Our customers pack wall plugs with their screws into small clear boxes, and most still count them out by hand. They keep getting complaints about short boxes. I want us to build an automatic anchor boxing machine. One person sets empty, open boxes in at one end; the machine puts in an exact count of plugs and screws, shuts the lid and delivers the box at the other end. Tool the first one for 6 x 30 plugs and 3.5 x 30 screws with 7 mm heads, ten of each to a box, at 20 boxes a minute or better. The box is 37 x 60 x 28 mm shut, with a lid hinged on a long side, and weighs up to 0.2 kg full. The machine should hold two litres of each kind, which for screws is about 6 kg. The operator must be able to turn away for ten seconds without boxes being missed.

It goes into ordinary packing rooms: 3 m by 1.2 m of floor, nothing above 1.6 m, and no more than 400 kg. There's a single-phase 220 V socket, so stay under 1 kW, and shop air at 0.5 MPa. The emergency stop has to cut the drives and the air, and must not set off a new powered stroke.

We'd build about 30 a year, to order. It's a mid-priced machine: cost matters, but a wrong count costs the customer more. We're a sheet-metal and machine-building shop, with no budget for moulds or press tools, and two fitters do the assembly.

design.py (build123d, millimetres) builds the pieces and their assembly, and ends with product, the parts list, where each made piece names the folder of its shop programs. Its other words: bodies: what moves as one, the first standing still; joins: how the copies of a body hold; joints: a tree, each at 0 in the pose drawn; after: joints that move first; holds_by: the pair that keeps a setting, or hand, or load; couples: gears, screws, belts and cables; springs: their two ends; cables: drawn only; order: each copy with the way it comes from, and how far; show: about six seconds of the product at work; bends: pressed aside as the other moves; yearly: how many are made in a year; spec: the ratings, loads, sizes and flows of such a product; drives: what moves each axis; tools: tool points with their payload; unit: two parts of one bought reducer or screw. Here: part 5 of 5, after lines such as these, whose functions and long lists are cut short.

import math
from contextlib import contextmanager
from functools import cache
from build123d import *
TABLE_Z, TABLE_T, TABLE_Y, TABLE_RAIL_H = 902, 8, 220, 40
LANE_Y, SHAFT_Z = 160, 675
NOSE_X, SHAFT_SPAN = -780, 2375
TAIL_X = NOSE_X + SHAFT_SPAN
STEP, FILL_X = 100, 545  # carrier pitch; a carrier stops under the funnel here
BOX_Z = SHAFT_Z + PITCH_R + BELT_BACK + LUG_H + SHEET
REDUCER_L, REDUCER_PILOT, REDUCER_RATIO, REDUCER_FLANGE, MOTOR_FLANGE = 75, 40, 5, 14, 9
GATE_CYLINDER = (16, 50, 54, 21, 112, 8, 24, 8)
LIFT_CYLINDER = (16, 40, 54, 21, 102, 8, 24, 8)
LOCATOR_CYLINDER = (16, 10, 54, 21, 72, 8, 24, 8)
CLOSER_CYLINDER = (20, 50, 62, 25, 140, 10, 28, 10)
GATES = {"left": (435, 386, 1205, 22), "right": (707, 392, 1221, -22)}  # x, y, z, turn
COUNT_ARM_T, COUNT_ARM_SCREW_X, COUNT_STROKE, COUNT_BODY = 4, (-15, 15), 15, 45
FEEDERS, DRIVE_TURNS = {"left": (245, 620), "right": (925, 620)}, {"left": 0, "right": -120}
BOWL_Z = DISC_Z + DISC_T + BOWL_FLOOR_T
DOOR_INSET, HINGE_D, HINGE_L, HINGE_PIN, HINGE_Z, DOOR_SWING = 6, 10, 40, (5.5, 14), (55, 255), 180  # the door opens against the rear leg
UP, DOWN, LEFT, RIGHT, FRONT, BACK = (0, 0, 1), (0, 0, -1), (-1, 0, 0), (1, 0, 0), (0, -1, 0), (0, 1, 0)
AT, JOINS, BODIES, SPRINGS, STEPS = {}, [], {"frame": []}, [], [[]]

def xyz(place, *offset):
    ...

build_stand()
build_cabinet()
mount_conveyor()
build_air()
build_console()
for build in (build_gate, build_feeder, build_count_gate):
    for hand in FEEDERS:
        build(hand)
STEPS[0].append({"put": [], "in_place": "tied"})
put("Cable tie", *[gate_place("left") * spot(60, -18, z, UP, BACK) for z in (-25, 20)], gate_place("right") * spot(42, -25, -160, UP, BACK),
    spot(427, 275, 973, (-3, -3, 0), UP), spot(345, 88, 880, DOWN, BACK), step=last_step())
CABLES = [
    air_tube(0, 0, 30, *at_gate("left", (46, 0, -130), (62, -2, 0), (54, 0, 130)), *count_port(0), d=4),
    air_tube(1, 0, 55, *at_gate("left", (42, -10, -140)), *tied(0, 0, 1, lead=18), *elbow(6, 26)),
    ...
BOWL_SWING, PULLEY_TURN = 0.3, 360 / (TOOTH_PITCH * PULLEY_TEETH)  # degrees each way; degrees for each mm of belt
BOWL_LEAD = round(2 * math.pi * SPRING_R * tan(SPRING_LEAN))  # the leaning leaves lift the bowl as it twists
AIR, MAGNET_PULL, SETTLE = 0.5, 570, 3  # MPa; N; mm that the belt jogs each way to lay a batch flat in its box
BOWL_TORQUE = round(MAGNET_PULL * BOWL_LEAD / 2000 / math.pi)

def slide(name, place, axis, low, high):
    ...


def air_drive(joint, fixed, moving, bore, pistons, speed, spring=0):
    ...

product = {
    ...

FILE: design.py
    "joints": [
        slide("upper run", Pos(FILL_X, LANE_Y, SHAFT_Z), LEFT, -STEP / 2, STEP / 2),
        slide("lower run", Pos(FILL_X, LANE_Y, SHAFT_Z), RIGHT, -STEP / 2, STEP / 2),
        *[{"name": name, "type": "hinge", "on": "frame", "moves": name, "at": [x, LANE_Y, SHAFT_Z], "axis": FRONT}
          for name, x in (("motor", TAIL_X), ("tail pulley", TAIL_X), ("tail wrap", TAIL_X), ("nose pulley", NOSE_X), ("nose wrap", NOSE_X))],  # a wrap is the lug and carrier on their way round a pulley
        # A bowl has no thread: its leaning leaves, bolted to base and top disc and straight at rest, guide it on a helix. The base's own smaller swing on its rubber is left out
        *[{"name": f"{side} bowl", "type": "screw", "on": "frame", "moves": f"{side} bowl", "at": [x, y, TABLE_Z + BOWL_Z], "axis": UP, "pitch": -BOWL_LEAD, "range": [-BOWL_SWING, BOWL_SWING]}
          for side, (x, y) in FEEDERS.items()],
        *[slide(f"{side} count gate", place, DOWN, 0, COUNT_STROKE) for side, place in zip(GATES, AT["Count finger"])],
        *[slide(f"{side} gate", place, UP, 0, GATE_CYLINDER[1]) for side, place in zip(GATES, AT["Gate rods"])],
        slide("funnel", AT["Lift rods"][0], DOWN, 0, LIFT_CYLINDER[1]),
        slide("locator", AT["Locator rods"][0], BACK, 0, LOCATOR_CYLINDER[1]),
        slide("closer", AT["Closer rods"][0], DOWN, 0, CLOSER_CYLINDER[1]),
        {"name": "door", "type": "hinge", "on": "frame", "moves": "door", "at": xyz(AT["Hinge pin"][0], 0, 0, 0), "axis": UP, "range": [0, DOOR_SWING], "after": {"door lock": 90}, "holds_by": "hand"},
        {"name": "door lock", "type": "hinge", "on": "door", "moves": "door lock", "at": xyz(AT["Lock cam"][0], 0, 0, 0), "axis": RIGHT, "range": [0, 90], "holds_by": ["Lock cam-1", "Door lock-1"]},
    ],
    "couples": [  # the motor turns the tail pulley, and that the belt; they are counted here from the upper run
        {"follows": "tail pulley", "drive": "upper run", "ratio": PULLEY_TURN, "between": ["Pulley-2", "Belt lug row-1"], "belt": "Belt-1"},
        {"follows": "nose pulley", "drive": "tail pulley", "between": ["Pulley-1", "Pulley-2"], "belt": "Belt-1"},
        {"follows": "lower run", "drive": "upper run", "ratio": 1, "between": ["Belt lug row-2", "Belt lug row-1"], "belt": "Belt-1"},
        {"follows": "nose wrap", "drive": "tail pulley", "between": ["Belt lug-1", "Pulley-2"], "belt": "Belt-1"},
        {"follows": "tail wrap", "drive": "nose pulley", "between": ["Belt lug-2", "Pulley-1"], "belt": "Belt-1"},  # each wrap is drawn round by the belt, and turns as both pulleys do
        {"follows": "motor", "drive": "tail pulley", "ratio": REDUCER_RATIO, "between": ["Reducer input-1", "Reducer output-1"], "unit": True},
    ],
    "drives": [  # belt: 4.5 N m x 5 on a pitch radius of 39.8; bowls: the magnet's pull on the helix, which swings them 0.24 degrees at 2 Hz under resonance; cylinders: at 0.5 MPa
        {"joint": "upper run", "by": ["Motor stator-1", "Motor rotor-1"], "rated": 250, "peak": 500, "speed": 400},
        *[{"joint": f"{side} bowl", "by": [f"Magnet-{k}", f"Armature-{k}"], "rated": BOWL_TORQUE, "peak": BOWL_TORQUE, "speed": 100} for k, side in enumerate(FEEDERS, 1)],
        *[air_drive(f"{side} count gate", f"Count cylinder-{k}", f"Count finger-{k}", 12, 1, 300, spring=7) for k, side in enumerate(GATES, 1)],
        *[air_drive(f"{side} gate", f"Gate cylinder-{k}", f"Gate rods-{k}", GATE_CYLINDER[0], 2, 350) for k, side in enumerate(GATES, 1)],
        air_drive("funnel", "Lift cylinder-1", "Lift rods-1", LIFT_CYLINDER[0], 2, 150),
        air_drive("locator", "Locator cylinder-1", "Locator rods-1", LOCATOR_CYLINDER[0], 2, 100),
        air_drive("closer", "Closer cylinder-1", "Closer rods-1", CLOSER_CYLINDER[0], 2, 200),
    ],
    "tools": [
        {"on": f"Carrier-{(TAIL_X - FILL_X) // STEP + 1}", "at": [FILL_X, LANE_Y, BOX_Z], "payload_kg": 0.2},
        *[{"on": f"Bowl floor-{k}", "at": [x, y, TABLE_Z + BOWL_Z], "payload_kg": 6} for k, (x, y) in enumerate(FEEDERS.values(), 1)],
    ],
    "bends": [["Pad facing-1", "Shut box-1"]],
    "springs": SPRINGS,
    "cables": CABLES,
    "order": STEPS[0],
    "show": [
        {"move": {"upper run": -STEP / 2}, "seconds": 0.05},
        {"move": {"upper run": 0}, "seconds": 0.8},
        *[{"move": {"left bowl": way * BOWL_SWING, "right bowl": way * BOWL_SWING}, "seconds": 0.15} for way in (1, -1, 1, -1, 1, 0)],
        {"move": {"left count gate": COUNT_STROKE, "right count gate": COUNT_STROKE, "locator": LOCATOR_CYLINDER[1]}, "seconds": 0.4},
        {"move": {"funnel": LIFT_CYLINDER[1], "closer": CLOSER_CYLINDER[1]}, "seconds": 0.7},
        {"move": {"left gate": GATE_CYLINDER[1], "right gate": GATE_CYLINDER[1]}, "seconds": 0.6},
        {"move": {"left gate": 0, "right gate": 0}, "seconds": 0.6},
        {"move": {"funnel": 0, "closer": 0, "locator": 0, "left count gate": 0, "right count gate": 0}, "seconds": 0.8},
        *[{"move": {"upper run": way * SETTLE}, "seconds": 0.08} for way in (1, -1, 1, -1)],
        {"move": {"upper run": STEP / 2}, "seconds": 0.8},
    ],
    "spec": {
        "grams": 320000, "volts": 220, "watts": 800,
        "loads": [{"on": "Closing pad-1", "newtons": 314, "way": UP}, {"on": "Pulley-1", "newtons": 2000, "way": RIGHT}],  # the closer's full force on a jam; the belt's two runs, with room for a warm shop and the drive's pull
    },
}
